A joint purchasing office for public electricity and rail operators equips their repair workshops and training schools. These repair control boards and must put protective coating back on chosen areas without wetting connectors. By hand the film is uneven and the work is slow. The office asks for a benchtop dispensing and selective coating robot that a technician can teach at the machine and service with ordinary tools.

The machine stands indoors at 10 to 35 °C in an existing bench bay under an extraction hood. The coatings are not flammable. It must take standard 30 ml barrels with Luer lock needles (ISO 80369-7) and the workshops' test board. That board is 196 mm square, with two 4.05 mm tooling holes in opposite corners, 5 mm from both edges. Leads stand out up to 4 mm below it. Needles must reach beside tall parts from any side.

Drips must not reach the drives, and fingers must be kept from them. The tool must not drop when power fails. Emergency stopping follows ISO 13850. Each figure below is checked at delivery.

| Need | Target or limit |
|---|---|
| Volume | 200 a year |
| Travel | 300 × 300 × 100 mm |
| Tool rotation | ±360° |
| Top speed | 800 mm/s level, 320 mm/s vertical, 800°/s turning |
| Load | 10 kg on the table; 5 kg centred on the tool axis |
| Repeatability at the needle | 0.05 mm |
| Needle lean, set by hand | 0 to 30° |
| Bay, with all motion (teaching unit and its cord aside) | 800 wide × 700 deep × 900 mm high |
| Mass | 55 kg |
| Mains | 230 V, 300 W |
| Shop air | up to 0.7 MPa |

---

**What has to move**

The coating weighs almost nothing, so the 10 kg and 5 kg loads set the drives. I estimate the table and saddle at 2.4 kg, which makes 12.4 kg loaded. The head, vertical slide, shaft and tool come to 10.1 kg, or 15.1 kg with the tool load. The vertical drive lifts 8.2 kg of that, or 80 N.

**Moving the board under a fixed bridge**

A travelling bridge over a still table would have to move the beam, columns and X drive, about 10 kg, on top of the 15.1 kg head. That needs about twice the force of a moving table, and a drive on both sides. A single-column arm is open on one side, but an end-loaded cantilever sags 16 times as far as the same beam resting on two supports. So the table moves in Y, and the head moves in X on a beam between two columns.

The columns stand 485 mm apart inside. The beam is 122 mm high and 79 mm deep. Its top and bottom walls alone give I = 2 × 79 × 4 × 59² = 2.2 × 10⁶ mm⁴, so 148 N at mid-span bends it about 0.002 mm. The 30 mm thick columns are the softer part. Two of them, held at both ends over 390 mm and with I about 176,000 mm⁴, sway 90 × 390³ / (24 × 69,000 × 176,000) = 0.02 mm under the rated X force. The sway goes when the acceleration ends.

**Belts for 800 mm/s**

A 20 mm lead screw would need 2,400 rpm, where a stepper has little torque left. A 20-tooth pulley of 3 mm pitch moves 60 mm a turn and needs 800 rpm. A 1.3 N m five-phase motor gives 1.3 / 0.00955 = 136 N at most. I rate the axis at 90 N and count on half of that at top speed. For X, 45 / 15.1 = 3.0 m/s², so 800 mm/s takes 107 mm. Two ramps fit in 300 mm, before friction.

X and Y each run on two 15 mm profile rails with four blocks. With 10 kg at the table's edge, the nearer pair of blocks carries 98 × 141 / 72 = 192 N, which is light work for such blocks. A bearing in a bracket holds the end of the motor's shaft, so the belt pulls between two bearings. A pair of polyurethane buffers at each end has to take ½ × 15.1 × 0.8² = 4.8 J.

**A vertical drive that holds its load**

On the same belt pulley, 80 N would load the motor with 0.76 N m, almost all that a 0.8 N m brake holds. A ball screw of 20 mm lead cuts this to 80 × 0.02 / 2π = 0.25 N m, so the brake has a margin of three. At 320 mm/s the screw turns at 960 rpm. Half the rated 240 N still leaves 40 N to accelerate the load.

In line with the screw, the 92 mm motor and brake would bring the head close to the 900 mm limit. I put the motor behind the screw with a 1:1 belt. A brake on the motor would hold through that belt, and if it broke, the load would drop. So the brake sits on the upper end of the screw itself, on a bracket over the pulley, and the head ends at 832 mm.

**Turning a leaning needle**

The syringe sits beside the shaft on an arc bracket. A pivot screw and a half-circle slot set its lean. At 25° the tip is 63 mm to the side and 47 mm in front of the shaft, which is 79 mm off the axis. At this lean, with the needle turned to the front, the travel still covers the whole 196 mm board.

A 42 mm stepper turns the shaft through a 16:64 belt. Driven directly, one 0.72° step would move the tip 1 mm; with the belt it is 0.25 mm, and microstepping divides it further. A multi-turn encoder on the shaft shows lost steps and keeps count without power, so the hose is not wound up after a restart.

The shaft is 18 mm hardened steel in two 6002 bearings, 57 mm apart. The rated X force accelerates the head at 90 / 15.1 = 6.0 m/s², so the 5 kg load pushes sideways with 30 N. If its centre is level with the clamp's lower face, that acts 252 mm below the housing. At the 15 mm bearing seat that gives 30 × 252 / 331 = 23 MPa. The shaft, with its length between the bearings, bends about 0.25 mm until the speed is steady.

**Placing the board**

A round and a diamond pin of 4 mm, pressed into an L-shaped fixture, enter the tooling holes. The fixture and a rest button in the table carry the board 5 mm above the table, clear of its leads. Under the fixture, the same pins enter a hole and a slot in the table. Holes, slots and rest buttons are there for all four quarter turns, so the fixture can be unscrewed and turned with the board. The 210 mm square table also has an M4 grid for other fixtures.

**Keeping out drips and fingers**

A fixed steel strip covers the Y drive. The saddle passes under it, and the strip's skirts hang into grooves in the saddle. This leaves a 7 mm slot above the base shells. The X carriage reaches through two 9 mm slots in the beam's face. A wiper closes the head around the shaft.

Head cables and the air hose run in a chain behind the beam. The hose then forms a coil beside the head, which pays out as the tool turns.

**Stopping without dropping**

The stop button opens both channels of a safety relay. The brake and the dispenser's air valve lose power at once; the motor drivers lose it 0.5 s later. Stopping X in that time needs 15.1 × 0.8 / 0.5 = 24 N, and 45 N is there.

**Making 200 a year**

- The base frame is sand-cast A356. Ribs, legs and motor seat come in one piece, and rail and column seats are milled in one set-up.
- Beam and columns are 6063 extrusions, about 97 m and 238 m a year. That carries a die, and the rail channel and cable duct come with the section.
- Most plates, the spindle housing and the screw's bearing block are milled from 6061. At these numbers moulds or dies for them would stand idle.
- Most covers are DC01 sheet, laser-cut and bent, so their corners follow bend radii.
- The teaching pendant's shells are printed in PA12 powder, 400 a year.
- Motors, drivers, rails, screw, belts, bearings, safety relay, supply and air parts are catalogue items that a workshop can reorder.

**Building and servicing it**

The Y drive goes on the frame first, then panels, shells, cover strip and table. The beam is built on the bench and pinned between the columns. Head plate, Z drive and spindle follow. The electrics sit on the bottom panel, whose leads have loops so that it can hang below the base while plugged in. With the machine drawn out of its bay, the head cover lifts off after six screws, once the hose is freed from its clip.

**Check against the brief**

- Travel: met, 300 × 300 × 100 mm.
- Rotation: missed at the ends of X. The tool sweeps up to 172 mm, so with the head more than 90 mm from the middle the controller bars the rear quarter beside the column. Within 90 mm the full ±360° is free. The columns, with the dispenser, must each move out by 150 − 90 = 60 mm, for a heavier machine about 760 mm wide. The frame's column seats, the beam, its covers and the dispenser's mount have to be worked out for that width.
- Reach from any side: met, by turning the fixture. At 25° lean, a needle turned to the rear can't reach the front 67 mm of the board, and one turned left or right misses a strip of up to 33 mm. So the needle stays turned to the front, and the fixture turns with the board in quarter steps. The board's edges then lie up to 104 mm from the table's centre. The tip reaches 150 mm to each side of it, 20 + 96 + 79 = 195 mm to the front and 280 − 96 − 79 = 105 mm to the rear. A smaller lean sets the tip further out, up to 100 mm when upright. For the far edge the tool then turns up to 37° aside, which leaves the tip 80 mm in front of the shaft, so it reaches 280 − 96 − 80 = 104 mm to the rear.
- Speeds: to be tested with full load. The figures above support the level and vertical speeds, not yet the turning speed.
- Loads: to be tested. Drives, table rails and shaft carry them by the figures above; the head's rails and the buffers' stop from full speed are still to be proved.
- Repeatability: to be tested. X, Y and Z have no encoders, so a lost step shows only at homing. R is the most sensitive.
- Lean: met. Upright, the tip rises 34 mm, and the holder's lowest fixing brings back 41 mm. At 30° the tip can go 5 mm below the table top. The controller can't sense a change of lean or needle, so it asks about one before each program. After a yes, it runs none until the technician has lowered the tip slowly to the bare table and stored that as the lower limit. A wrong no can still drive the needle into the table, so a switch that checks the tip's height at each start has to be added. The holder's finger is at 30° only 7 mm above tip level, which limits work close to tall parts on that side. For such work a kit, not in the model yet, must hold needles 13 mm longer. They put the finger 7 + 13 × cos 30° = 18 mm above the tip, and take 11 mm off the vertical travel.
- Bay: to be checked with the guard. The model takes about 690 × 622 × 832 mm with dispenser, hoses and tool sweep; the moved columns leave 800 − 760 = 40 mm of width, and the head leaves 900 − 832 = 68 mm of height. Plugs for mains, shop air and the front sockets must fit in the remaining 78 mm of depth.
- Mass: estimated at 42 to 47 kg, which leaves at least 55 − 47 = 8 kg for the wider frame and the guard, whose masses are still to be worked out; to be weighed.
- Mains: to be tested. The supply can deliver 300 W, and at full output it would draw more than that. I set the drivers' current on the first machine, with a meter on the mains lead and all four axes at work, to stay within 300 W. This may cost acceleration.
- Air: to be tested. Regulator and valve are rated 0.7 MPa; the ratings of fittings, hoses, ejector, barrel and adapter are still to be confirmed.
- Barrel: met, 25.4 mm in the holder's 26 mm ring, with Luer lock.
- Test board: to be confirmed by the buyer. The 4 mm pins suit the 4.05 mm holes, and leads clear the table by 5 − 4 = 1 mm. But the outer 4 mm along two of the board's edges, and its corners, must be free of leads, which the brief doesn't say.
- Power failure: to be tested. The brake holds the load with a margin of three, but the tool sinks a little before it closes. A mains-fail circuit must be worked out that closes it while the supply's stored energy still holds the motor. The brake sits on the screw itself, so once it has closed, a broken Z belt can't drop the load. While the brake is open the belt alone carries the load, and if it breaks then, the load drops until the power is cut. The screw needs a sensor that then closes the brake; the model has none yet. The manual has the belt inspected every six months. To change it, the brake has to come off, so the manual has the slide propped first.
- Finger access: missed. Behind a 9 mm slot ISO 13857 asks for 80 mm, and the X carriage runs 39 − 34 = 5 mm behind the cover's face. The guard must close off these slots and the base's.
- Drips, emergency stop, starting at 10 °C and cooling at 35 °C: to be tested.
- Teaching and service: to be tested. The pendant still lacks its enabling switch, and the bearing locknuts need a hook spanner, which must come with the machine.
- Volume: the processes suit 200 a year.

Two weak spots remain. The work space is open, and the brief mentions no guard on the bay. The machine must bring one that fits there, interlocked with the safety relay; while it is open, an enabling switch on the pendant must allow only slow hold-to-run motion. Its doors and safety circuit have to be worked out together with the wider frame. The large covers' edges have to be broken by hand, so each cover is inspected for sharp edges before it is painted or plated.

**A fast head within reach of hands**

The model that follows has neither the guard nor the moved columns yet. The guard holds up its release because hands are at risk, the columns because they alter the cast frame.

design.py (build123d, millimetres) builds the pieces and their assembly, and ends with product, the parts list, where each made piece names the folder of its shop programs. Its other words: bodies: what moves as one, the first standing still; joins: how the copies of a body hold; joints: a tree, each at 0 in the pose drawn; stops: copies that meet at the end of a range; couples: gears, screws, belts and cables; cables: drawn only; order: each copy with the way it comes from, and how far; show: about six seconds of the product at work; slings: cloth or cord fast to two bodies; carries: the load of its use; yearly: how many are made in a year; spec: the ratings, loads, sizes and flows of such a product; drives: what moves each axis; tools: tool points with their payload. Part 1 of 5:

FILE: design.py
"""Benchtop four-axis dispensing and selective coating robot, 300 x 300 x 100 mm, tool +-360 degrees."""

import math
from functools import cache

from build123d import *


UP, DOWN, LEFT, RIGHT, FRONT, BACK = (0, 0, 1), (0, 0, -1), (-1, 0, 0), (1, 0, 0), (0, -1, 0), (0, 1, 0)
CUT, SIDES = Mode.SUBTRACT, (-1, 1)
PITCH = {3: 0.5, 4: 0.7, 5: 0.8, 6: 1}
CLEAR = {3: 3.4, 4: 4.5, 5: 5.5, 6: 6.6}
COUNTERBORE = {4: (8, 4.5), 5: (10, 5.5)}
SHEET, THIN, FOIL = 1.5, 1.2, 0.3
EDGE_BREAK = 0.3  # brushed on at the bench, where a piece is too large for the tumbler
DOWEL, DOWEL_IN, DOWEL_FIT, FIT, LIGHT_FIT = 4, 6, 0.03, 0.02, 0.01
CLINCH_HOLE, STANDOFF_HOLE, STANDOFF_H, BOARD_T, WASHER_T = {3: 4.2, 4: 5.4}, 4.2, 8, 1.6, 0.8


def grid(xs, ys, zs):
    """Every point with one of these x, y and z; a single number stands for itself."""
    xs, ys, zs = ([v] if isinstance(v, (int, float)) else list(v) for v in (xs, ys, zs))
    return [(x, y, z) for x in xs for y in ys for z in zs]


def both(half, centre=0):
    return centre - half, centre + half


def moved(points, way, distance):
    return [tuple(p + w * distance for p, w in zip(point, way)) for point in points]


def quarters(points):
    """These points at each quarter turn about z, without repeats."""
    return list(dict.fromkeys(p for x, y, z in points for p in ((x, y, z), (-y, x, z), (-x, -y, z), (y, -x, z))))


# Linear axes X and Y share their pieces. Their own frame: x along the travel, toward the motor; z = 0 is the rail seat
TRAVEL, X_NOW, Y_NOW = 300, 25, -40
RAIL_HALF, RAIL_W, RAIL_H, RAIL_PITCH = 220, 15, 12.5, 60  # 15 mm low profile rail
RAIL_HOLES = [RAIL_PITCH * (k - 3.5) for k in range(8)]
BLOCK_H, BLOCK_AT, BLOCK_HOLES = 24, 36, 13
X_RAILS, Y_RAILS = 32, 46
CARRIAGE_HALF, CARRIAGE_T = 56, 10
CARRIAGE_TOP = BLOCK_H + CARRIAGE_T
BUFFER_D, AXIS_BUFFER_D, BUFFER_H, STOP_GAP = 10, 12, 20, 22
END_AT, END_T = TRAVEL / 2 + CARRIAGE_HALF + STOP_GAP, 12
END_MID = END_AT + END_T / 2
PULLEY_AT, AXIS_FLOOR = 195, -6
BELT_W, BELT_T, BELT_Z = 15, 1.3, 2.5
PULLEY_D, PULLEY_FLANGE, PULLEY_HUB = 18.34, 25, 8  # 20 teeth of 3 mm pitch, HTD 3M
MOTOR_HOLES, MOTOR_PILOT, MOTOR_FLANGE, MOTOR_L, BRAKE_L = 25, 36, 8, 56, 36  # 60 mm frame
X_MOTOR_SEAT, Y_MOTOR_SEAT, AXIS_SHAFT = -12, -13, 35.5
STAY_Z, STAY_FOOT, STAY_HALF, STAY_GRIP, STAY_SEAT = (19.5, 22.7), (18, 32), 12.5, 14.5, 14  # the bracket over the motor's pulley, for an MF148 bearing
STAY_SCREWS = grid(sum(STAY_FOOT) / 2, both(6.5), AXIS_FLOOR)
IDLER_Z, IDLER_L, IDLER_RIM, IDLER_BORE, IDLER_SEAT = 1, 18, 24, 9.5, (11 - LIGHT_FIT, 5)  # 685 bearings
AXLE_D, AXLE_FOOT, AXLE_ROOT, AXLE_END, AXLE_GROOVE, COLLAR_D = 5, 6, -5.5, 21, 0.75, 7
TENSIONER_SCREWS, JACK_Z, JACK_LUG = grid(-16, both(9), 0), 6, (-29, -22)
CLAMP_HALF, CLAMP_Z, CLAMP_T, CLAMP_PLATE_T = 15, -3.5, 9, 4
CLAMP_FIXINGS, CLAMP_SCREW_Z = grid(both(11), 15, BLOCK_H), (0, 20)
STOP_Z, BUFFER_Y, SENSOR_Y, SENSOR_Z, SENSOR_HOLES, FLAG_HOLES = 29, 19, 5, 19, 9.5, (6.5, 13)
AXIS_BUFFERS = grid(END_AT, both(BUFFER_Y), STOP_Z)  # a pair at each end stops the loaded carriage from full speed
SENSOR_WAY, SENSOR_LEAD = (-223, 18.5), SENSOR_Y + 5

# Base
BASE_HALF, BASE_FRONT, BASE_REAR, BASE_TOP, BASE_R, FOOT_H = 242, -372, 115, 134, 16, 20
FLOOR, FRAME_REAR = FOOT_H + SHEET, BASE_REAR - SHEET
Y_CENTRE, Y_SEAT = -130, 121
DECK, DECK_T, RIB_Z, CAST_STOCK, SPRUE_D = 113.5, 5, 75, 3, 33
TOOLING_HOLES = grid(both(140), (-345, 55), DECK)
FEET, FOOT_D = grid(both(230), -345, FOOT_H) + grid(both(235.5), 45, FOOT_H), 28
SHELL_PADS = grid(both(70), both(80, Y_CENTRE), DECK)
SHELL_LIP, SHELL_LIP_Z, SHELL_HEM, SHELL_TAB_Z = 65, 144, 208, 150
SHELL_SCREWS = grid(both(230), -14, FOOT_H)
TRAY_SCREWS, WING_SCREWS = grid(both(197), -361, FOOT_H) + grid(both(203), 106, FOOT_H), grid(both(236), 12, FOOT_H)
REAR_SCREWS = grid(both(235.5), BASE_REAR, 30) + grid(both(120), BASE_REAR, 97)
NOSE_X, NOSE_Z, NOSE_SCREW_SEAT = 214, (31, 58), -364.5
STRIP_HALF, STRIP_LONG, STRIP_TOP, STRIP_SKIRT, STRIP_SCREW = 71, 243, 168, 151, 57
SKIRT_GROOVE, SKIRT_GAP = 7, 1
Y_END_TOP = STRIP_TOP - SHEET - Y_SEAT

# Front panel
NOSE_HALF, NOSE_WALL, NOSE_RIM, NOSE_TOP, NOSE_BOTTOM = 238.5, 4, 8, 131, 22
NOSE_TIP, NOSE_BAND, NOSE_LOW, NOSE_SLOPE = -431, (51, 64), -420, 30
SLOPE = Plane((0, NOSE_TIP, NOSE_BAND[1]), RIGHT, (0, -math.cos(math.radians(NOSE_SLOPE)), math.sin(math.radians(NOSE_SLOPE))))
ROW, LAMP_X, LAMP_ROWS = 49, -9, (39, 60)
PURGE_X, SELECTOR_X, MODE_X, START_X, STOP_X = 28, 67, 106, 147, 200
LAMP_HOLE, BUTTON_HOLE, STOP_HOLE = 6.2, 16.2, 22.3  # 16 and 22 mm devices, IEC 60947-5-1
SELECTOR_CUT, ROCKER_CUT, DSUB_CUT, USB_CUT = (23, 22), (19.4, 13), (19.5, 11.4), (15, 8)
SNAP_WALL, SNAP_CORNER, DOG_BONE = 1.6, 0.3, 1.2  # the snap-in switches latch in panels of 1.25 to 2
MAINS_ROOM, SELECTOR_ROOM, MODE_ROOM = (26, 19, 5.5), (34, 33, 8.5), (24, 30, 8.5)  # pockets behind them: width, height, corner radius
PORT_Z, MAINS_X, USB_X, DSUB_X, DIN_X = 38, -194, 15, (77, 128), 174
USB_SCREWS, DSUB_SCREWS, DB25_SCREWS, DIN_SCREWS, DIN_HOLE = 15, 12.5, 23.5, 9.5, 12.2  # DE-9 and DB-25, IEC 60807-3

# Electrics on the bottom panel and in the rear panel
SUPPLY_AT, FUSES_AT, RELAY_AT, LIMITER_AT, EARTH_AT, EARTH_BAR_AT = (-137.5, -170), (-120, -20), (130, 32), (0, -5), (-170, 60), (-95, 42)
FUSES_H, RELAY_H, LIMITER_H, SERVICE_LOOP = 28, 22.5, 20, 80
SHELL_EARTHS, REAR_EARTH, DECK_EARTH, NOSE_EARTH = grid(both(222), -180, FOOT_H), (-108, BASE_REAR, 47), (-95, 47, DECK - DECK_T), (-130, BASE_FRONT, NOSE_Z[0])
LUG_T, LUG_R, LOCK_T, NUT_H = 0.8, 6, 0.5, 3.2
SUPPLY_HOLES = grid(both(25), both(75), 0)
DRIVER_Y, DRIVER_HOLES, RELAY_HOLES, TERMINAL_HOLES = (-60, -130, -200, -270), grid(both(48), 0, 0), grid(both(62), 0, 0), grid(both(26), 0, 0)
BOARD_Z = FOOT_H + STANDOFF_H
MOTION_AT, MOTION_SIZE, IO_AT, IO_SIZE, BOARD_EDGE = (130, -250), (120, 150), (130, -90), (110, 110), 5
REAR_Z, DISPENSER_PORT_X, INLET_X, FAN_X, PENDANT_PORT_X, DB25_X = 47, -178, -135, -75, 70, 135
# Upright headers: their height by series, and their place on the board. Two plugs have the same series and number of ways only if they have the same pin-out
PLUG_H = {"XH": 7, "PH": 6, "VH": 11, "Micro-Fit": 10}
PLUG_SERIES = {"POWER": "VH", "SAFE": "VH", "BRAKE": "Micro-Fit", "VALVE": "Micro-Fit", **dict.fromkeys(("FAN", "COM1", "COM2", "PENDANT", "R ENCODER", "USB", "START"), "PH")}  # the others are XH
MOTION_PLUGS = {"LAMPS": (-40, -66), "COM1": (-24, -66), "COM2": (-6, -66), "FOOT": (38, -66), "USB": (-43, -54), "PURGE": (-31, -54), "PROGRAM": (-10, -54), "MODE": (11, -54), "START": (26, -54),
                "Z": (-53, -36), "R": (-53, -19), "X": (-53, -2), "Y": (-53, 15), "SAFE": (-53, 40), "POWER": (-53, 54), "LINK": (-30, 67), "PENDANT": (-6, 67), "VALVE": (12, 67), "FAN": (28, 67),
                "Y HOME": (53, -36), "X HOME": (53, -21), "Z HOME": (53, -6), "R ENCODER": (53, 9), "BRAKE": (53, 42)}
IO_PLUGS = {"LINK": (-28, -47), "FIELD": (0, 45)}
INLET_CUT, DB25_CUT, FAN_HOLES, M12_HOLE, M8_HOLE = (27.5, 31.5), (41, 11.4), 16, 12.2, 8.2

# Table
TABLE_HALF, TABLE_T, TABLE_TOP, TABLE_GRID = 105, 8, 182, 40
RISER_AT, RISER_W, RISER_HALF, RISER_SCREWS = 90, 14, 103, 40
RISER_H = TABLE_TOP - TABLE_T - Y_SEAT - CARRIAGE_TOP
RISER_DOWELS = grid(both(RISER_AT), 0, 0)
FENCE_W, FENCE_H, FENCE_PLAY, FINGER_NOTCH = 13, 8, 0.3, (30, 2.5)
SHELF_W, SHELF_H = 4, 5  # the board lies this far above the table, on the rim that is free of parts and leads
WORK_SIZE, WORK_CORNER, WORK_HOLE, WORK_HOLE_IN, WORK_PIN_L = 196, TABLE_HALF - FENCE_W, 4.05, 5, 14
WORK_NEAR, WORK_FAR = WORK_CORNER - WORK_SIZE + WORK_HOLE_IN, WORK_CORNER - WORK_HOLE_IN
WORK_PINS, WORK_RESTS = [(WORK_FAR, WORK_NEAR, 0), (WORK_NEAR, WORK_FAR, 0)], grid(both(-WORK_NEAR), both(-WORK_NEAR), 0)  # under the board's tooling holes, and in the table's corners: the first is under the board's free corner
FENCE_SCREWS = grid(TABLE_HALF - FENCE_W / 2, both(2 * TABLE_GRID), 0) + grid(-2 * TABLE_GRID, TABLE_HALF - FENCE_W / 2, 0)

# Bridge
SPAN_HALF, COLUMN_W, COLUMN_D, COLUMN_Z, COLUMN_WALL, CAP_T = 242.5, 30, 115, (20.5, 616), 7, 2
COLUMN_RIB, COLUMN_BOLTS_Y, COLUMN_BOLTS_Z, COLUMN_WAY_Z, COLUMN_KEY_HOLE = 26.5, 42.5, (40, 100), 70, 11
BEAM_Z, X_SEAT, BEAM_HALF, BEAM_FRONT, BEAM_BACK = 551, 43, 61, 38, -41
COLUMN_DOWELS, BEAM_DOWELS_Y, BEAM_DOWELS_Z = grid(0, both(COLUMN_BOLTS_Y), COLUMN_WAY_Z), 19.5, 55  # they set X square to Y and to the table
SEAT_RELIEF = (0.5, 4)  # the columns' seats on frame and beam are cut in one pass; the edge that it can't reach is set back
BEAM_PORTS_Y, BEAM_PORTS_Z, SEAT_EDGE, LEDGE = 12.5, 51, 22, X_RAILS + RAIL_W / 2 + 1.5
FACE_HALF, FACE_T, FACE_SCREWS, X_END_TOP, X_END_SCREWS = 44, 3, 25, 36, 34
ARM = (45, 52)
ARM_MID, HEAD_SCREWS = sum(ARM) / 2, 22
NOTCH_L, NOTCH_HALF, NOTCH_DEPTH, NOTCH_R = 30, 10, 2, 6.5  # under the X carriage's motor end
BACK_SCREWS_X, BACK_SCREWS_Y = (-200, 0, 200), 79
CHAIN_Y, CHAIN_W, CHAIN_H, CHAIN_R, CHAIN_Z, CHAIN_PITCH = 137.5, 37, 15, 48, 622, 20
CHAIN_BEND, CHAIN_FIXED, CHAIN_MOVING, CHAIN_HOLES, CHAIN_END = -190, -80, 30, 10, 16
CHAIN_LOW, CHAIN_FLOOR, CHAIN_BRACKET_T = CHAIN_Z - 2 * CHAIN_R, 2, 3
CHAIN_BRACKET_R = 2 * CHAIN_BRACKET_T  # inside its bend, as S355 cracks in a tight one
CHAIN_WAY, CHAIN_WAY_SIZE = (-15, COLUMN_D, CHAIN_LOW + 1), (18, 36)
CHAIN_TRAY_SCREWS = grid((-220, -140, -60), COLUMN_D, 504)

# Head: x = 0 on the shaft
HEAD_HALF, HEAD_FRONT, HEAD_BACK, HEAD_Z, HEAD_R = 75, -137, -3, (476, 832), 10
HOOD_BACK, HOOD_Z = 62, 665
HOSE_CLIP, HOSE_OUT, HOSE_BELOW = (HEAD_HALF, -15, 768), 3, 7.5  # the clip's screw, and the hose's place from it
COIL_Y, COIL_R, COIL_PITCH, COIL_TURNS = -50, 14, 6, 12  # the coiled length of the hose
HEAD_FLOOR, COVER_SCREWS_Y, LID_SCREWS_X = (477, 485), (-112, -34), 12
PLATE_HALF, PLATE_FACE, Z_SEAT, PLATE_TOP, Z_PLATE_T = 70, -14, -13, 760, 8
FLOOR_SCREWS, FLOOR_DOWELS = grid((-58, 0, 58), -8, HEAD_FLOOR[1]), grid(both(30), -8, HEAD_FLOOR[1])
Z_PLATE_SCREWS, CHAIN_BRACKET_SCREWS = grid(both(24), -8.5, PLATE_TOP), grid((0, 28), HEAD_BACK, 650)
HOOD_SCREWS, HOOD_WAY, HOOD_WAY_SIZE = grid(both(34), HEAD_BACK, 679), (57, 13), (12, 16)
Z_RANGE = (-12, 88)  # at its lowest the needle's tip is level with the table
Z_RAILS, Z_RAIL_Z, Z_BLOCK_H, Z_BLOCKS = 45, (490, 710), 13, (537, 597)
Z_RAIL_HOLES = [Z_RAIL_Z[0] + 10 + 25 * k for k in range(9)]  # 12 mm miniature rail
SCREW_Y, SCREW_LEAD, Z_MOTOR_Y, MOTOR_PLAY, NUT_D = -50, 20, 28, 2, 34
SLIDE_Z, SLIDE_T, SLIDE_BOSS, SLIDE_FRONT = (519, 615), 9, 28, -71
SLIDE_BACK = Z_SEAT - Z_BLOCK_H
SLIDE_SCREWS = [p for x in both(Z_RAILS) for z in Z_BLOCKS for p in grid(both(10, x), SLIDE_BACK - SLIDE_T, both(7.5, z))]
NUT_SCREWS = grid(both(19.5), both(11.25, SCREW_Y), SLIDE_Z[0])
THRUST_Z = (SLIDE_Z[1] + Z_RANGE[1] + STOP_GAP, 745)
THRUST_SCREWS, THRUST_DOWELS = (grid(both(x), PLATE_FACE, sum(THRUST_Z) / 2) for x in (19, 9))
RETAINER_T, RETAINER_GAP, RETAINER_SCREWS = 3, 0.4, grid(both(14), both(14, SCREW_Y), THRUST_Z[1])
Z_SENSOR, Z_BUFFERS = (14, -66.5), ((-45, -31, HEAD_FLOOR[1]), (-20, -62, THRUST_Z[0]))
Z_PULLEY_Z, NARROW_BELT = PLATE_TOP + 6, 9
BRAKE_Z, BRAKE_D, BRAKE_HUB, BRAKE_HOLES, BRAKE_PLATE_T, BRAKE_FEET_Y = Z_PULLEY_Z + 25, 54, (18, 12), 15.5, 2, (-54, -38)  # on the screw's upper end
SHAFT_Y, SHAFT_D, SHAFT_SEAT, SHAFT_END = -96, 18, 15, 601.5
HOUSING_HALF, HOUSING_Z, HOUSING_GRIP = 24, (507, 573), 12
HOUSING_SCREWS, HOUSING_DOWELS = grid(both(18), SLIDE_FRONT, (538, 556)), grid(both(18), SLIDE_FRONT, 547)
R_PLATE_T, R_PLATE_SCREWS = 3, grid(both(18.5), both(18.5, SHAFT_Y), HOUSING_Z[1])
R_MOTOR_X, R_MOTOR_HOLES, R_HUB = 47.5, 15.5, 9  # 42 mm frame
R_TEETH, R_PULLEY_D = (64, 16), (40.2, 9.7)  # 2 mm pitch, GT2
R_NUT_Z = HOUSING_Z[1] + R_HUB + NARROW_BELT + 3
SEAT_L, WAIST, SHAFT_RELIEF, SHAFT_FLAT = 10, 14.4, (13.4, 2.5), both(4, HOUSING_Z[1] + 6)
R_BEARING_W, SPACER_D = 9, (15.1, 19)
SPACER_L = HOUSING_Z[1] - HOUSING_Z[0] - 2 * R_BEARING_W
ENCODER_Z, ENCODER_D, ENCODER_H, ENCODER_HOLES, MAGNET_H = SHAFT_END + 3, 36, 22, grid(both(13), 0, 0), 5
ENCODER_BRACKET_SCREWS = grid(both(23), SLIDE_FRONT, SLIDE_Z[1] - 4)

# Tool: x = y = 0 on the shaft
TOOL_TURN, GRIP_HALF, GRIP_Y, GRIP_Z, PINCH_X, SLIT = -20, 27, (-20, 15), (255, 298), -18, 1.5
PINCH_Z = (GRIP_Z[0] + 10, GRIP_Z[1] - 10)
ARC_CENTRE, ARC_R, ARC_ENDS, ARC_T = (53, 140), (126, 166), (-34.5, 29.5), 6
SPIGOT_D, SPIGOT_FLAT, FLAT_DEPTH = 15, both(4, GRIP_Z[1] - 7), 0.5
PIVOT_Z, PIVOT_D, TILT_R, TILT, TILT_RANGE = 267, 5, 14, 25, (-80, 100)
PIVOT, TILT_SCREW, GRIP_SET_SCREW = ((0, GRIP_Y[0], z) for z in (PIVOT_Z, PIVOT_Z + TILT_R, sum(SPIGOT_FLAT) / 2))
TIP, HOLDER_T, HOLDER_HALF, HOLDER_TOP, BARREL_OUT = (63, 194), 6, 25, 141, 15
HOLDER_HOLES_X, HOLDER_HOLES_Z, HOLDER_FIXED_Z = 17.5, (83, 94, 122, 135), 94
RING_Z, FINGER_Z, RING_R, FINGER_HALF, BARREL_D, BARREL_TOP = (99, 114), (15, 27), 20, 12, 25.4, 152  # 30 ml barrel with Luer lock, ISO 80369-7
COLLAR_HOLE, FUNNEL, FUNNEL_ANGLE = 10.2, 2, 60
PISTON_Z, PISTON_RANGE = 100, (-71.9, 23)  # from empty to full

# Dispenser, on its side
BOX_X, BOX_Y, BOX_Z, BOX_SCREW_X, BOX_SCREW_IN = (-366, -282), (-55, 115), (404, 632), -340, 10
CRADLE_T, CRADLE_SCREWS_Z, BUMPER_Z, BOX_STAY = 2, (440, 580), 499, (-291, BOX_Y[1], 500)
TIMER_AT, WHEELS_AT, REGULATOR_AT, BOX_LAMP_AT = (-334.5, 591), (-302, 590), (-322, 524), (-293, 505)
GAUGE_AT, SHOT_AT, VACUUM_AT = (-321, 465), (-333, 424), (-304, 424)
TIMER_CUT, WHEELS_CUT, REGULATOR_HOLE, GAUGE_HOLE = (25, 58), (15, 30), 30.3, 41
BOX_PORTS = ((-345, 480), (-345, 440), (-310, 470))  # 24 V and trigger, air in, air out
VALVE_AT, VALVE_HOLES = (60, 500), 9

# Pendant: z = 0 is the seam, y = 0 the cord's end
PENDANT_L, PENDANT_HEAD, PENDANT_GRIP, PENDANT_NECK = 230, 54, 44, (138, 156)
PENDANT_FACE, PENDANT_BACK, PENDANT_WEDGE, PENDANT_WALL, PENDANT_SEAT = 12, 12, 6, 2.5, 2
PENDANT_SCREWS = grid(both(31), (16, 130), 0) + grid(both(44), 218, 0)
PENDANT_BOARD_Z, SCREEN_Y, KEYPAD_Y, KEYPAD_HALF, KEYPAD_PLUG_Y, CORD_X, CORD_PLUG_Y = 1, 188, (12, 146), 36, 124, -14, 30
RED_KEYS, KEY_STEM, KEY_H = grid(-24, (40, 110), 0), 3.5, 9.5

Y_AXIS = Plane((0, Y_CENTRE, Y_SEAT), BACK, UP).location
X_AXIS = Plane((0, X_SEAT, BEAM_Z), RIGHT, FRONT).location
AXES = (Y_AXIS, X_AXIS)
CARRIAGES = (Y_AXIS * Pos(Y_NOW, 0, 0), X_AXIS * Pos(X_NOW, 0, 0))
TABLE = Pos(0, Y_CENTRE + Y_NOW, TABLE_TOP)
COLUMNS = (Pos(-SPAN_HALF, COLUMN_D / 2, 0) * Rot(0, 0, 180), Pos(SPAN_HALF, COLUMN_D / 2, 0))
HEAD = Pos(X_NOW, 0, 0)
SPINDLE = HEAD * Pos(0, SHAFT_Y, 0)
TOOL = SPINDLE * Rot(0, 0, TOOL_TURN)
ON_ARC = Pos(TIP[0], GRIP_Y[0] - ARC_T - HOLDER_T - BARREL_OUT, TIP[1]) * Rot(0, TILT, 0)
SYRINGE = TOOL * ON_ARC
# The pendant lies on its back on the bench
PENDANT = Pos(-470, -10, 0) * Rot(0, 0, -8) * Rot(PENDANT_WEDGE, 0, 0) * Pos(0, 0, PENDANT_BACK)


# Features. Each works on the piece that is being built.
def outline(*corners):
    """A sketch through corners (x, y) or (x, y, radius)."""
    area = sum(a[0] * b[1] - b[0] * a[1] for a, b in zip(corners, corners[1:] + corners[:1]))
    with BuildSketch() as sketch:
        Polygon(*[c[:2] for c in (corners if area > 0 else corners[::-1])], align=None)
        for x, y, radius in (c for c in corners if len(c) > 2 and c[2]):
            fillet(sketch.vertices().sort_by_distance((x, y, 0))[0], radius)
    return sketch.sketch


def oblong(x, y, r=0):
    return outline((x[0], y[0], r), (x[1], y[0], r), (x[1], y[1], r), (x[0], y[1], r))


def mirrored(*corners):
    """An outline that is symmetric about x = 0, from the corners of its right half."""
    return outline(*corners, *[(-c[0], *c[1:]) for c in corners[::-1]])


def folded(t, *line):
    """The section of a sheet t thick that lies to the right of a line; a corner is (x, y, inside radius), or (x, y) for a radius of t."""
    ways = [(Vector(*b[:2]) - Vector(*a[:2])).normalized() for a, b in zip(line, line[1:])]
    near, far = [], []
    for corner, a, b in zip(line, ways[:1] + ways, ways + ways[-1:]):
        turn, inside = a.cross(b).Z, corner[2] if len(corner) > 2 else t
        over = Vector(a.Y + b.Y, -a.X - b.X) * (t / (1 + a.dot(b)))
        radii = (0, 0) if abs(turn) < 1e-9 else (inside, inside + t) if turn > 0 else (inside + t, inside)
        near.append((*corner[:2], radii[0]))
        far.append((corner[0] + over.X, corner[1] + over.Y, radii[1]))
    return outline(*near, *far[::-1])


def across(axis, at):
    """The sketch plane square to an axis: its coordinates are (y, z), (x, z) or (x, y)."""
    return {"x": Plane.YZ.offset(at), "y": Plane.XZ.offset(-at), "z": Plane.XY.offset(at)}[axis]


def prism(sketch, axis, span, mode=Mode.ADD, taper=0):
    """Extrudes a sketch along an axis from span[0] to span[1]."""
    way = Vector({"x": RIGHT, "y": BACK, "z": UP}[axis]) * math.copysign(1, span[1] - span[0])
    return extrude(across(axis, span[0]) * sketch, abs(span[1] - span[0]), dir=way, taper=taper, mode=mode)


def block(x, y, z, mode=Mode.ADD, r=0):
    return prism(oblong(x, y, r), "z", z, mode)


def facing(points, out, along=None):
    """Places at these points whose z axis points the way out."""
    return [Plane(tuple(p), x_dir=along, z_dir=out).location for p in points]


def turned(*profile):
    """A solid of revolution about z, from (radius, z) corners."""
    with BuildPart() as part:
        revolve(Plane.XZ * outline(*profile), Axis.Z)
    return part.part


def stepped(*steps):
    """A round solid from (diameter, from z, to z) steps in a row."""
    corners = [(d / 2, z) for d, *span in steps for z in span]
    return turned((0, steps[0][1]), *dict.fromkeys(corners), (0, steps[-1][2]))


def stamp(solid, points=((0, 0, 0),), out=UP, mode=Mode.ADD, along=None):
    with Locations(*facing(points, out, along)):
        add(solid, mode=mode)


def rods(points, out, d, length, mode=Mode.ADD):
    stamp(stepped((d, 0, length)), points, out, mode)


def holes(points, out, d, depth):
    """Plain holes; at a thread's diameter they are tapped right through."""
    stamp(stepped((d, -depth, 0)), points, out, CUT)


def tapped(points, out, m, depth):
    """Blind threads, drilled three pitches deeper."""
    core, floor = (m - PITCH[m]) / 2, depth + 3 * PITCH[m]
    stamp(turned((0, 0), (m / 2, 0), (m / 2, -depth), (core, -depth), (core, -floor), (0, -floor - 0.6 * core)), points, out, CUT)


def counterbored(points, out, m, through, sunk=None):
    d, deep = COUNTERBORE[m][0], sunk or COUNTERBORE[m][1]
    stamp(stepped((CLEAR[m], -through, -deep), (d, -deep, 0)), points, out, CUT)


def seats(points, out, d, depth, lead=0.5):
    """Reamed or bored seats with a lead-in."""
    stamp(turned((0, 0), (d / 2 + lead, 0), (d / 2, -lead), (d / 2, -depth), (0, -depth)), points, out, CUT)


def dowel_holes(points, out, slip=False, past=1):
    """Reamed under size for a pressed dowel, or over size for one that slips in; the drill goes past the reamer, unless past is 0."""
    r, core, depth = (DOWEL + (FIT if slip else -DOWEL_FIT)) / 2, (3.9 if slip else 3.8) / 2, DOWEL_IN + 0.5
    stamp(turned(*dict.fromkeys([(0, 0), (r + 0.3, 0), (r, -0.3), (r, -depth), (core, -depth), (core, -depth - past), (0, -depth - past - 0.6 * core)])), points, out, CUT)


def slots(points, out, along, width, play, depth):
    with BuildSketch() as slot:
        SlotCenterToCenter(play, width)
    for place in facing(points, out, along):
        extrude(place * slot.sketch, -depth, mode=CUT)


def windows(points, out, size, depth, r=1.5):
    for place in facing(points, out, RIGHT):
        extrude(place * oblong(both(size[0] / 2), both(size[1] / 2), r), -depth, mode=CUT)


def break_edges(sheet, t, edge):
    """Breaks the outline, slots and windows of a sheet piece, t thick, on both of its faces; round holes stay as cut."""
    if edge:
        rims = [e for f in sheet.faces() if f.area > t * sum(e.length for e in f.edges()) / 2 for e in f.edges() if not e.is_closed]
        chamfer([e for e in rims if rims.count(e) == 1], edge)


def seen(place, points):
    """Points of a sub-assembly's frame, in the frame that it is placed in."""
    return [tuple((place * Pos(*p)).position) for p in points]


def on_slope(xs, rows=ROW, z=0):
    return seen(SLOPE.location, grid(xs, rows, z))


def board_holes(size, at=(0, 0), z=0):
    return grid(both(size[0] / 2 - BOARD_EDGE, at[0]), both(size[1] / 2 - BOARD_EDGE, at[1]), z)


def on_arc(radius, angle):
    return ARC_CENTRE[0] + radius * math.sin(math.radians(angle)), ARC_CENTRE[1] + radius * math.cos(math.radians(angle))


def rail_holes(rails, z=0):
    return grid(RAIL_HOLES, both(rails), z)


def block_holes(rails, z):
    return grid(both(BLOCK_AT), [y for rail in both(rails) for y in both(BLOCK_HOLES, rail)], z)


def motor_holes(x, y, z, half=MOTOR_HOLES):
    return grid(both(half, x), both(half, y), z)


HOLDER_SCREWS = grid(both(HOLDER_HOLES_X), BARREL_OUT, HOLDER_FIXED_Z)
TENSIONER_HOLES = moved(moved(TENSIONER_SCREWS, LEFT, PULLEY_AT), UP, AXIS_FLOOR)
STAY_HOLES = moved(STAY_SCREWS, RIGHT, PULLEY_AT)
STANDOFFS = board_holes(MOTION_SIZE, MOTION_AT, FOOT_H) + board_holes(IO_SIZE, IO_AT, FOOT_H)
TRAY_NUTS = [p for y in DRIVER_Y for p in seen(Pos(0, y, FOOT_H), DRIVER_HOLES)] + [p for at in (FUSES_AT, LIMITER_AT, EARTH_BAR_AT) for p in seen(Pos(*at, FOOT_H), TERMINAL_HOLES)] + seen(Pos(*RELAY_AT, FOOT_H), RELAY_HOLES)
SUPPLY_SCREWS = seen(Pos(*SUPPLY_AT, FOOT_H), SUPPLY_HOLES)
BOX_SCREWS_Y = (BOX_Y[0] + BOX_SCREW_IN, BOX_Y[1] - BOX_SCREW_IN)
CRADLE_SCREWS = grid(-SPAN_HALF - COLUMN_W - CRADLE_T, both(COLUMN_RIB, COLUMN_D / 2), CRADLE_SCREWS_Z)
CHAIN_ENDS = grid(CHAIN_FIXED - CHAIN_END / 2, both(CHAIN_HOLES, CHAIN_Y), CHAIN_LOW - CHAIN_H / 2), grid(CHAIN_MOVING - CHAIN_END / 2, both(CHAIN_HOLES, CHAIN_Y), CHAIN_Z + CHAIN_H / 2)


# Base
@cache
def frame_casting():
    """The frame as cast: a deck with ribs and four legs under it, parted at the deck's top"""
    low, under, rear, front = FLOOR - CAST_STOCK, DECK - DECK_T, FRAME_REAR + CAST_STOCK, BASE_FRONT - CAST_STOCK
    with BuildPart() as pockets:
        for x, y in ((both(44.5), (-363.5, 108.5)), *[(tuple(sorted((47.5 * s, far * s))), y) for s in SIDES for far, y in ((232.5, (-363.5, -1.5)), (229.5, (1.5, 108.5)))]):
            prism(oblong(x, y, 12), "z", (low - 5, under), taper=1.5)
        fillet(pockets.edges().group_by(Axis.Z)[-1], 3)
    with BuildPart() as pads:
        for left, right in ((-58, -37), (37, 56)):
            prism(outline((left - 4, DECK - 1), (right + 4, DECK - 1), (right + 4, DECK), (right, DECK, 3), (right - 1, Y_SEAT + 4), (left + 1, Y_SEAT + 4), (left, DECK, 3), (left - 4, DECK)), "y", (front, rear))
        prism(oblong(both(80), (front, rear)), "z", (DECK, Y_SEAT + 5), Mode.INTERSECT, taper=3)
    with BuildPart() as part:
        prism(mirrored((239, front, 6), (239, -3), (SPAN_HALF + CAST_STOCK, 4), (SPAN_HALF + CAST_STOCK, rear, 4)), "z", (DECK, low), taper=1)
        add(pockets.part, mode=CUT)
        prism(mirrored((197, -400), (197, -338), (270, -338), (270, -16), (204, -16), (204, 140)), "z", (low - 5, RIB_Z), CUT, taper=2)
        for points, r in ((FEET[:2], 7), (TRAY_SCREWS, 6)):
            stamp(turned((0, 0), (r, 0), (r + 1.7, under + 1 - low), (0, under + 1 - low)), [(x, y, low) for x, y, _ in points])
        for x, y, _ in SHELL_SCREWS:
            prism(oblong(both(6, x), (y - 6, 2), 5), "z", (low, under + 1), taper=-1.1)
        for s in SIDES:
            prism(oblong(both(65, 140 * s), (-330, -40), 20), "z", (under - 1, DECK + 1), CUT, taper=3)
        add(pads.part)
        prism(oblong(both(26), (-361, -311), 5), "z", (DECK, Y_SEAT + AXIS_FLOOR + 2.5), taper=35)
        prism(oblong(both(STAY_HALF + 4), both(11, Y_CENTRE + STAY_HOLES[0][0]), 5), "z", (DECK, Y_SEAT + AXIS_FLOOR + 2.5), taper=35)
        stamp(turned((0, 0), (SPRUE_D / 2 + 5, 0), (SPRUE_D / 2 + 1, 4), (0, 4)), [(0, Y_CENTRE, under)], DOWN)  # the sprue's foot
        prism(oblong(both(34), both(34, Y_CENTRE + PULLEY_AT), 5), "z", (under, Y_SEAT + Y_MOTOR_SEAT - 2.5), taper=40)
    return part.part


@cache
def make_base_frame():
    shoulder, far = -Y_RAILS - RAIL_W / 2, both(300)
    with BuildPart() as part:
        add(frame_casting())
        block(both(SPAN_HALF), (BASE_FRONT, FRAME_REAR), (FLOOR, Y_SEAT + 2), Mode.INTERSECT)
        block((shoulder, 70), (-400, 140), (Y_SEAT, 130), CUT)
        for y in ((-400, Y_CENTRE - RAIL_HALF), (Y_CENTRE + RAIL_HALF, 140)):
            block(far, y, (Y_SEAT, 130), CUT)
        block(both(28), (-365, Y_CENTRE + END_MID), (Y_SEAT + AXIS_FLOOR, 130), CUT)
        block(both(34), (Y_CENTRE - 34, Y_CENTRE + PULLEY_AT + 34), (90, Y_SEAT + Y_MOTOR_SEAT), CUT)
        slots(grid(both(NOSE_X), NOSE_SCREW_SEAT + 6, FLOOR), DOWN, RIGHT, 12, 10, NOSE_Z[1] + 6 - FLOOR)
        tapped(seen(Y_AXIS, rail_holes(Y_RAILS) + grid(both(END_MID), both(Y_RAILS), 0)), UP, 4, 10)
        holes(seen(Y_AXIS, TENSIONER_HOLES + STAY_HOLES + motor_holes(PULLEY_AT, 0, AXIS_FLOOR)), UP, 4, 10)
        holes(seen(Y_AXIS, grid(*SENSOR_WAY, AXIS_FLOOR)), UP, 5.5, 10)
        holes(TOOLING_HOLES, UP, CLEAR[6], DECK_T)
        holes(SHELL_PADS + moved([DECK_EARTH], UP, DECK_T), UP, 4, DECK_T)
        seats(seen(Y_AXIS, grid(PULLEY_AT, 0, Y_MOTOR_SEAT)), DOWN, MOTOR_PILOT, 10)
        tapped(moved(FEET, UP, SHEET), DOWN, 6, 11)
        tapped(moved(SHELL_SCREWS + TRAY_SCREWS + WING_SCREWS, UP, SHEET), DOWN, 4, 8)
        tapped(moved(REAR_SCREWS[:2], FRONT, SHEET), BACK, 4, 8)
        holes(moved(REAR_SCREWS[2:], FRONT, SHEET), BACK, 4, 10)
        holes(grid(both(NOSE_X), BASE_FRONT, NOSE_Z), FRONT, CLEAR[5], 10)
        for s, column in zip(SIDES, COLUMNS):
            holes(grid(SPAN_HALF * s, both(COLUMN_BOLTS_Y, COLUMN_D / 2), COLUMN_BOLTS_Z), (s, 0, 0), 6, 19)
            dowel_holes(seen(column, COLUMN_DOWELS), (s, 0, 0), past=0)
            block(both(SEAT_RELIEF[0], SPAN_HALF * s), (-10, BASE_REAR), (FLOOR, FLOOR + SEAT_RELIEF[1]), CUT)
            holes(grid(SPAN_HALF * s, COLUMN_D / 2, COLUMN_WAY_Z), (s, 0, 0), 25, 19)
    return part.part


def nose_form(wall, back):
    """The front panel's wedge, or with a wall the room inside it."""
    lean, (band_low, band_high) = math.tan(math.radians(NOSE_SLOPE)), NOSE_BAND
    knee, top = band_high - wall * math.tan(math.radians(NOSE_SLOPE / 2)), NOSE_TOP + 10
    with BuildPart() as part:
        section = mirrored((NOSE_HALF - wall, NOSE_BOTTOM + wall, 4), (NOSE_HALF - wall, NOSE_TOP - wall, BASE_R - 1 - wall))
        prism(section, "y", (back, NOSE_TIP - 1), taper=1)
        side = outline((back + 1, 0), (NOSE_LOW + wall, 0), (NOSE_LOW + wall, band_low - 0.5 + wall, 3), (NOSE_TIP + wall, band_low + wall, 1.5),
                       (NOSE_TIP + wall, knee, 4), (NOSE_TIP + wall + (top - knee) * lean, top), (back + 1, top))
        prism(side, "x", both(250), Mode.INTERSECT)
        front = [f for f in part.faces() if f.normal_at().Y < -0.2 or abs(f.center().X) < 1 and 45 < f.center().Z < 70 and f.center().Y < -400]
        edges = [e for f in front for e in f.edges()]
        fillet([e for e in edges if sum(e.is_same(other) for other in edges) == 1], 1.2 if not wall else 1)
    return part.part


@cache
def nose_room():
    """The room inside the front panel, which a core forms; the lower screw bosses and the earth's grow out of the floor."""
    back, floor = BASE_FRONT + CAST_STOCK, NOSE_BOTTOM
    with BuildPart() as part:
        add(nose_form(NOSE_WALL, back))
        stamp(turned((0, 0), (5.5, 0), (7, NOSE_TIP - back), (0, NOSE_TIP - back)), grid(both(NOSE_X), back, NOSE_Z[1]), BACK, CUT)
        for x in (*both(NOSE_X), NOSE_EARTH[0]):
            prism(oblong(both(5, x), (floor - 5, NOSE_Z[0] + 5), 4.5), "y", (back, NOSE_LOW), CUT, taper=-1.5)
    return part.part


@cache
def nose_casting():
    """The front panel as cast, parted at its back."""
    back = BASE_FRONT + CAST_STOCK
    with BuildPart() as part:
        prism(mirrored((BASE_HALF, FOOT_H, 4), (BASE_HALF, BASE_TOP, BASE_R)), "y", (back, BASE_FRONT - NOSE_RIM), taper=1)
        fillet(part.edges().group_by(Axis.Y)[0], 1.5)
        add(nose_form(0, back))
        add(nose_room(), mode=CUT)
    return part.part


def snap_window(points, out, size, room):
    """For a snap-in switch: the corners are relieved for its square body, and a pocket behind leaves the wall that its wings latch on"""
    with BuildSketch() as window:
        Rectangle(*size)
        with GridLocations(*[v - 4 * DOG_BONE / 3 for v in size], 2, 2):
            Circle(DOG_BONE)
    for place in facing(points, out, RIGHT):
        extrude(place * window.sketch, -NOSE_WALL, mode=CUT)
    windows(moved(points, out, -SNAP_WALL), out, room[:2], NOSE_WALL, room[2])


@cache
def make_front_panel():
    out, through = SLOPE.z_dir, NOSE_WALL + 0.5
    with BuildPart() as part:
        add(nose_casting())
        block(both(250), (BASE_FRONT, -360), (0, 150), CUT)
        tapped(grid(both(NOSE_X), BASE_FRONT, NOSE_Z), BACK, 5, 10)
        tapped([NOSE_EARTH], BACK, 4, 7)
        holes(on_slope(LAMP_X, LAMP_ROWS), out, LAMP_HOLE, through)
        holes(on_slope((PURGE_X, START_X)), out, BUTTON_HOLE, through)
        holes(on_slope(STOP_X), out, STOP_HOLE, through)
        snap_window(on_slope(SELECTOR_X), out, SELECTOR_CUT, SELECTOR_ROOM)
        snap_window(on_slope(MODE_X), out, ROCKER_CUT[::-1], MODE_ROOM)
        snap_window(grid(MAINS_X, NOSE_LOW, PORT_Z), FRONT, ROCKER_CUT, MAINS_ROOM)
        for xs, size in ((USB_X, USB_CUT), (DSUB_X, DSUB_CUT)):
            windows(grid(xs, NOSE_LOW, PORT_Z), FRONT, size, through)
        holes(grid(DIN_X, NOSE_LOW, PORT_Z), FRONT, DIN_HOLE, through)
        holes(grid(both(USB_SCREWS, USB_X), NOSE_LOW, PORT_Z), FRONT, CLEAR[3], through)
        holes(grid([x for at in DSUB_X for x in both(DSUB_SCREWS, at)] + [*both(DIN_SCREWS, DIN_X)], NOSE_LOW, PORT_Z), FRONT, 3, through)
    return part.part


@cache
def make_panel_overlay():
    with BuildPart() as part:
        block(both(230), (4, 73), (0, FOIL), r=8)
        holes(grid(LAMP_X, LAMP_ROWS, FOIL), UP, LAMP_HOLE + 0.5, FOIL)
        holes(grid((PURGE_X, START_X), ROW, FOIL), UP, BUTTON_HOLE + 0.5, FOIL)
        holes(grid(STOP_X, ROW, FOIL), UP, STOP_HOLE + 0.5, FOIL)
        for x, size in ((SELECTOR_X, SELECTOR_CUT), (MODE_X, ROCKER_CUT[::-1])):
            windows(grid(x, ROW, FOIL), UP, [v + 1 for v in size], FOIL, SNAP_CORNER)
    return part.part


@cache
def make_legend_strip():
    """The second overlay, which names the sockets under it."""
    with BuildPart() as part:
        block(both(236), both(5.2), (0, FOIL), r=1)
    return part.part


@cache
def make_right_shell(edge=EDGE_BREAK):
    lip = SHELL_LIP + SHEET
    with BuildPart() as part:
        prism(folded(SHEET, (lip, SHELL_TAB_Z + 6), (lip, BASE_TOP), (BASE_HALF, BASE_TOP, BASE_R - SHEET), (BASE_HALF, FOOT_H), (SHELL_HEM, FOOT_H)), "y", (BASE_FRONT, FRAME_REAR))
        prism(oblong(both(END_AT, Y_CENTRE), (SHELL_LIP_Z, 170), 3), "x", (60, 70), CUT)
        for y in ((-400, Y_CENTRE - END_AT - END_T), (Y_CENTRE + END_AT + END_T, 140)):
            block((60, lip + 2.5), y, (120, 170), CUT)
        prism(oblong((-5, 140), (0, DECK + 1), 3), "x", (200, 250), CUT)
        holes(grid(lip, both(END_MID, Y_CENTRE), SHELL_TAB_Z), RIGHT, CLEAR[3], SHEET)
        holes(FEET[1:2], DOWN, CLEAR[6], SHEET)
        holes(SHELL_SCREWS[1:], DOWN, CLEAR[4], SHEET)
        holes(SHELL_EARTHS[1:], DOWN, 4, SHEET)
        break_edges(part, SHEET, edge)
    return part.part


@cache
def make_left_shell(edge=EDGE_BREAK):
    with BuildPart() as part:
        add(make_right_shell(edge))
        mirror(about=Plane.YZ, mode=Mode.REPLACE)
    return part.part


@cache
def make_bottom_panel(edge=EDGE_BREAK):
    """The tray of the electrics, with the cooling air's inlet. It drops out past the feet"""
    half, stiff = SHELL_HEM - 0.5, (-325, -35)
    with BuildPart() as part:
        prism(mirrored((half, BASE_FRONT, 2), (half, -4, 2), (BASE_HALF, -4, 2), (BASE_HALF, FRAME_REAR, 2)), "z", (FOOT_H, FLOOR))
        for s in SIDES:
            block(sorted((s * (half - 5), s * 220)), (stiff[0] - 2, stiff[1] + 2), (0, 30), CUT)
            slots(moved([FEET[2 + (s > 0)]], (s, 0, 0), 10), DOWN, RIGHT, FOOT_D + 1, 20, SHEET)
        prism(folded(SHEET, (half, FOOT_H + 16), (half, FOOT_H), (-half, FOOT_H), (-half, FOOT_H + 16)), "y", stiff)
        holes(TRAY_SCREWS + WING_SCREWS + SUPPLY_SCREWS, DOWN, CLEAR[4], SHEET)
        holes(TRAY_NUTS, DOWN, CLINCH_HOLE[3], SHEET)
        holes(STANDOFFS, DOWN, STANDOFF_HOLE, SHEET)
        holes(grid(*EARTH_AT, FOOT_H), DOWN, 4, SHEET)
        slots(grid(range(-150, 41, 10), -335, FOOT_H), DOWN, BACK, 4, 30, SHEET)
        break_edges(part, SHEET, edge)
    return part.part


@cache
def make_rear_panel(edge=EDGE_BREAK):
    with BuildPart() as part:
        prism(mirrored((BASE_HALF, FOOT_H, 2), (BASE_HALF, BASE_TOP, BASE_R)), "y", (FRAME_REAR, BASE_REAR))
        holes(REAR_SCREWS, BACK, CLEAR[4], SHEET)
        holes([REAR_EARTH], BACK, 4, SHEET)
        holes(grid(PENDANT_PORT_X, BASE_REAR, REAR_Z), BACK, M12_HOLE, SHEET)  # 5 V by M12, IEC 61076-2-101
        holes(grid(DISPENSER_PORT_X, BASE_REAR, REAR_Z), BACK, M8_HOLE, SHEET)  # 24 V by M8, IEC 61076-2-104: neither plug fits the other's socket
        windows(grid(INLET_X, BASE_REAR, REAR_Z), BACK, INLET_CUT, SHEET, SNAP_CORNER)  # IEC 60320 C14 with fuse drawer
        windows(grid(DB25_X, BASE_REAR, REAR_Z), BACK, DB25_CUT, SHEET)
        holes(grid(both(DB25_SCREWS, DB25_X), BASE_REAR, REAR_Z) + grid(both(FAN_HOLES, FAN_X), BASE_REAR, both(FAN_HOLES, REAR_Z)), BACK, CLEAR[3], SHEET)
        for rise, length in ((0, 32), (6, 30), (-6, 30), (12, 16), (-12, 16)):
            slots(grid(FAN_X, BASE_REAR, REAR_Z + rise), BACK, RIGHT, 4, length, SHEET)
        break_edges(part, SHEET, edge)
    return part.part


@cache
def make_cover_strip(edge=EDGE_BREAK):
    with BuildPart() as part:
        prism(folded(SHEET, (-STRIP_HALF, STRIP_SKIRT), (-STRIP_HALF, STRIP_TOP), (STRIP_HALF, STRIP_TOP), (STRIP_HALF, STRIP_SKIRT)), "y", both(STRIP_LONG - 4))
        prism(folded(SHEET, (-STRIP_LONG, BASE_TOP + 0.3), (-STRIP_LONG, STRIP_TOP), (STRIP_LONG, STRIP_TOP), (STRIP_LONG, BASE_TOP + 0.3)), "x", both(STRIP_HALF - 3.5))
        holes(grid(both(STRIP_SCREW), both(END_MID), STRIP_TOP), UP, CLEAR[3], SHEET)
        break_edges(part, SHEET, edge)
    return part.part


# Pieces of the X and Y drives
def end_block(half, top, fixings, cover):
    """Carries the axis's cover, two buffers, the home switch and the belt's jack screw. When the buffers give, the flag runs on into a hole."""
    block((END_AT, END_AT + END_T), both(half), (0, top))
    counterbored(grid(END_MID, both(fixings), top), UP, 4, top, top - 12)
    tapped(grid(END_MID, both(cover), top), UP, 3, 6)
    holes([(END_AT, 0, JACK_Z), *AXIS_BUFFERS], LEFT, 4, END_T)
    holes(grid(END_AT, both(SENSOR_HOLES, -SENSOR_Y), SENSOR_Z), LEFT, 3, END_T)
    holes(grid(END_AT, -SENSOR_Y, STOP_Z), LEFT, 10, END_T)


@cache
def make_y_end_block():
    with BuildPart() as part:
        end_block(SHELL_LIP, Y_END_TOP, Y_RAILS, STRIP_SCREW)
        for s in SIDES:
            tapped(grid(END_MID, SHELL_LIP * s, SHELL_TAB_Z - Y_SEAT), (0, s, 0), 3, 6)
    return part.part


@cache
def make_x_end_block():
    with BuildPart() as part:
        end_block(X_RAILS + RAIL_W / 2 - 0.2, X_END_TOP, X_END_SCREWS, FACE_SCREWS)
    return part.part


@cache
def make_tensioner():
    """The jack screw's head lies behind the lug, where a spanner reaches it from the open side of the axis."""
    with BuildPart() as part:
        block((JACK_LUG[0], 8), both(14), (AXIS_FLOOR, 0), r=3)
        block(JACK_LUG, both(4.5), (0, JACK_Z + 5))
        slots(TENSIONER_SCREWS, UP, RIGHT, CLEAR[4], 4, -AXIS_FLOOR)
        seats([(0, 0, 0)], UP, AXLE_FOOT, -AXIS_FLOOR, 0.3)
        holes(grid(JACK_LUG[0], 0, JACK_Z), LEFT, CLEAR[4], JACK_LUG[1] - JACK_LUG[0])
    return part.part


@cache
def make_idler_axle():
    """Pressed 0.03 tight into the tensioner, down to its collar; two 685 bearings and a DIN 6799 clip go on it."""
    foot, pin, groove = (AXLE_FOOT + DOWEL_FIT) / 2, (AXLE_D - 0.01) / 2, IDLER_Z + IDLER_L
    with BuildPart() as part:
        add(turned((0, AXLE_ROOT), (foot - 0.4, AXLE_ROOT), (foot, AXLE_ROOT + 0.4), (foot, 0), (COLLAR_D / 2, 0), (COLLAR_D / 2, IDLER_Z), (pin, IDLER_Z), (pin, groove), (2, groove), (2, groove + AXLE_GROOVE),
                   (pin, groove + AXLE_GROOVE), (pin, AXLE_END - 0.3), (pin - 0.3, AXLE_END), (0, AXLE_END)))
    return part.part


@cache
def make_pulley_bracket():
    """Holds a bearing on the end of the motor's shaft, so that the belt pulls between two bearings. It finds its place on the shaft before its screws are tightened."""
    (under, top), (near, far), high = STAY_Z, STAY_FOOT, STAY_Z[1] - AXIS_FLOOR
    with BuildPart() as part:
        prism(outline((-11, under), (near, under, 4.5), (near, AXIS_FLOOR), (far, AXIS_FLOOR), (far, top), (-11, top)), "y", both(STAY_HALF))
        seats([(0, 0, top)], UP, STAY_SEAT - LIGHT_FIT, top - under, 0.3)
        counterbored(moved(STAY_SCREWS, UP, high), UP, 4, high, high - STAY_GRIP)
    return part.part


@cache
def make_belt_clamp():
    face = PULLEY_D / 2 + BELT_T
    with BuildPart() as part:
        block(both(CLAMP_HALF), (face, face + CLAMP_T), (CLAMP_Z, BLOCK_H))
        tapped(CLAMP_FIXINGS, UP, 4, 8)
        holes(grid(0, face, CLAMP_SCREW_Z), FRONT, 3, CLAMP_T)
    return part.part

@cache
def make_clamp_plate():
    """Its grooves take nine teeth of the endless belt."""
    face = PULLEY_D / 2
    with BuildPart() as part:
        block(both(CLAMP_HALF), (face - CLAMP_PLATE_T, face), (CLAMP_Z, BLOCK_H - 0.5))
        for x in range(-12, 13, 3):
            block(both(1, x), (face - 1.2, face), (CLAMP_Z, BLOCK_H), CUT)
        holes(grid(0, face, CLAMP_SCREW_Z), BACK, CLEAR[3], CLAMP_PLATE_T)
    return part.part


def flag(length):
    prism(folded(1, (FLAG_HOLES[1] + 4, 0), (-0.5, 0), (-0.5, length)), "y", both(4))
    holes(grid(FLAG_HOLES, 0, 1), UP, CLEAR[3], 1)


@cache
def make_home_flag():
    """Cuts the switch's beam 2.5 before the end of the travel."""
    with BuildPart() as part:
        flag(STOP_GAP - 1)
    return part.part


@cache
def make_z_flag():
    """Cuts the beam 0.5 before the top of the travel, and leaves the buffer 5 to give."""
    with BuildPart() as part:
        flag(STOP_GAP - 10)
    return part.part


def carriage_holes(rails):
    counterbored(block_holes(rails, CARRIAGE_TOP) + moved(CLAMP_FIXINGS, UP, CARRIAGE_T), UP, 4, CARRIAGE_T)
    tapped(grid(-CARRIAGE_HALF, [SENSOR_Y - y for y in FLAG_HOLES], STOP_Z), LEFT, 3, 6)


# Table
@cache
def make_saddle():
    with BuildPart() as part:
        block(both(CARRIAGE_HALF), both(RISER_AT + RISER_W / 2), (BLOCK_H, CARRIAGE_TOP), r=3)
        for y in both(STRIP_HALF - SHEET / 2):
            block(both(CARRIAGE_HALF), both(SKIRT_GROOVE / 2, y), (STRIP_SKIRT - SKIRT_GAP - Y_SEAT, CARRIAGE_TOP), CUT)
        carriage_holes(Y_RAILS)
        holes(grid(both(RISER_SCREWS), both(RISER_AT), CARRIAGE_TOP), UP, 5, CARRIAGE_T)
        seats(grid(0, both(RISER_AT), CARRIAGE_TOP), UP, DOWEL + FIT, CARRIAGE_T, 0.3)
    return part.part


@cache
def make_table_riser():
    """Its pins bring the table back to the same place on the saddle after service."""
    with BuildPart() as part:
        block(both(RISER_W / 2), both(RISER_HALF), (0, RISER_H))
        holes(grid(0, both(RISER_SCREWS), RISER_H), UP, CLEAR[5], RISER_H)
        seats([(0, 0, RISER_H)], UP, DOWEL - DOWEL_FIT, RISER_H, 0.3)  # one hole keeps the upper and the lower pin in line
        for s in SIDES:
            tapped(grid(0, RISER_HALF * s, RISER_H / 2), (0, s, 0), 5, 10)  # for end stops of the user's fixtures
    return part.part
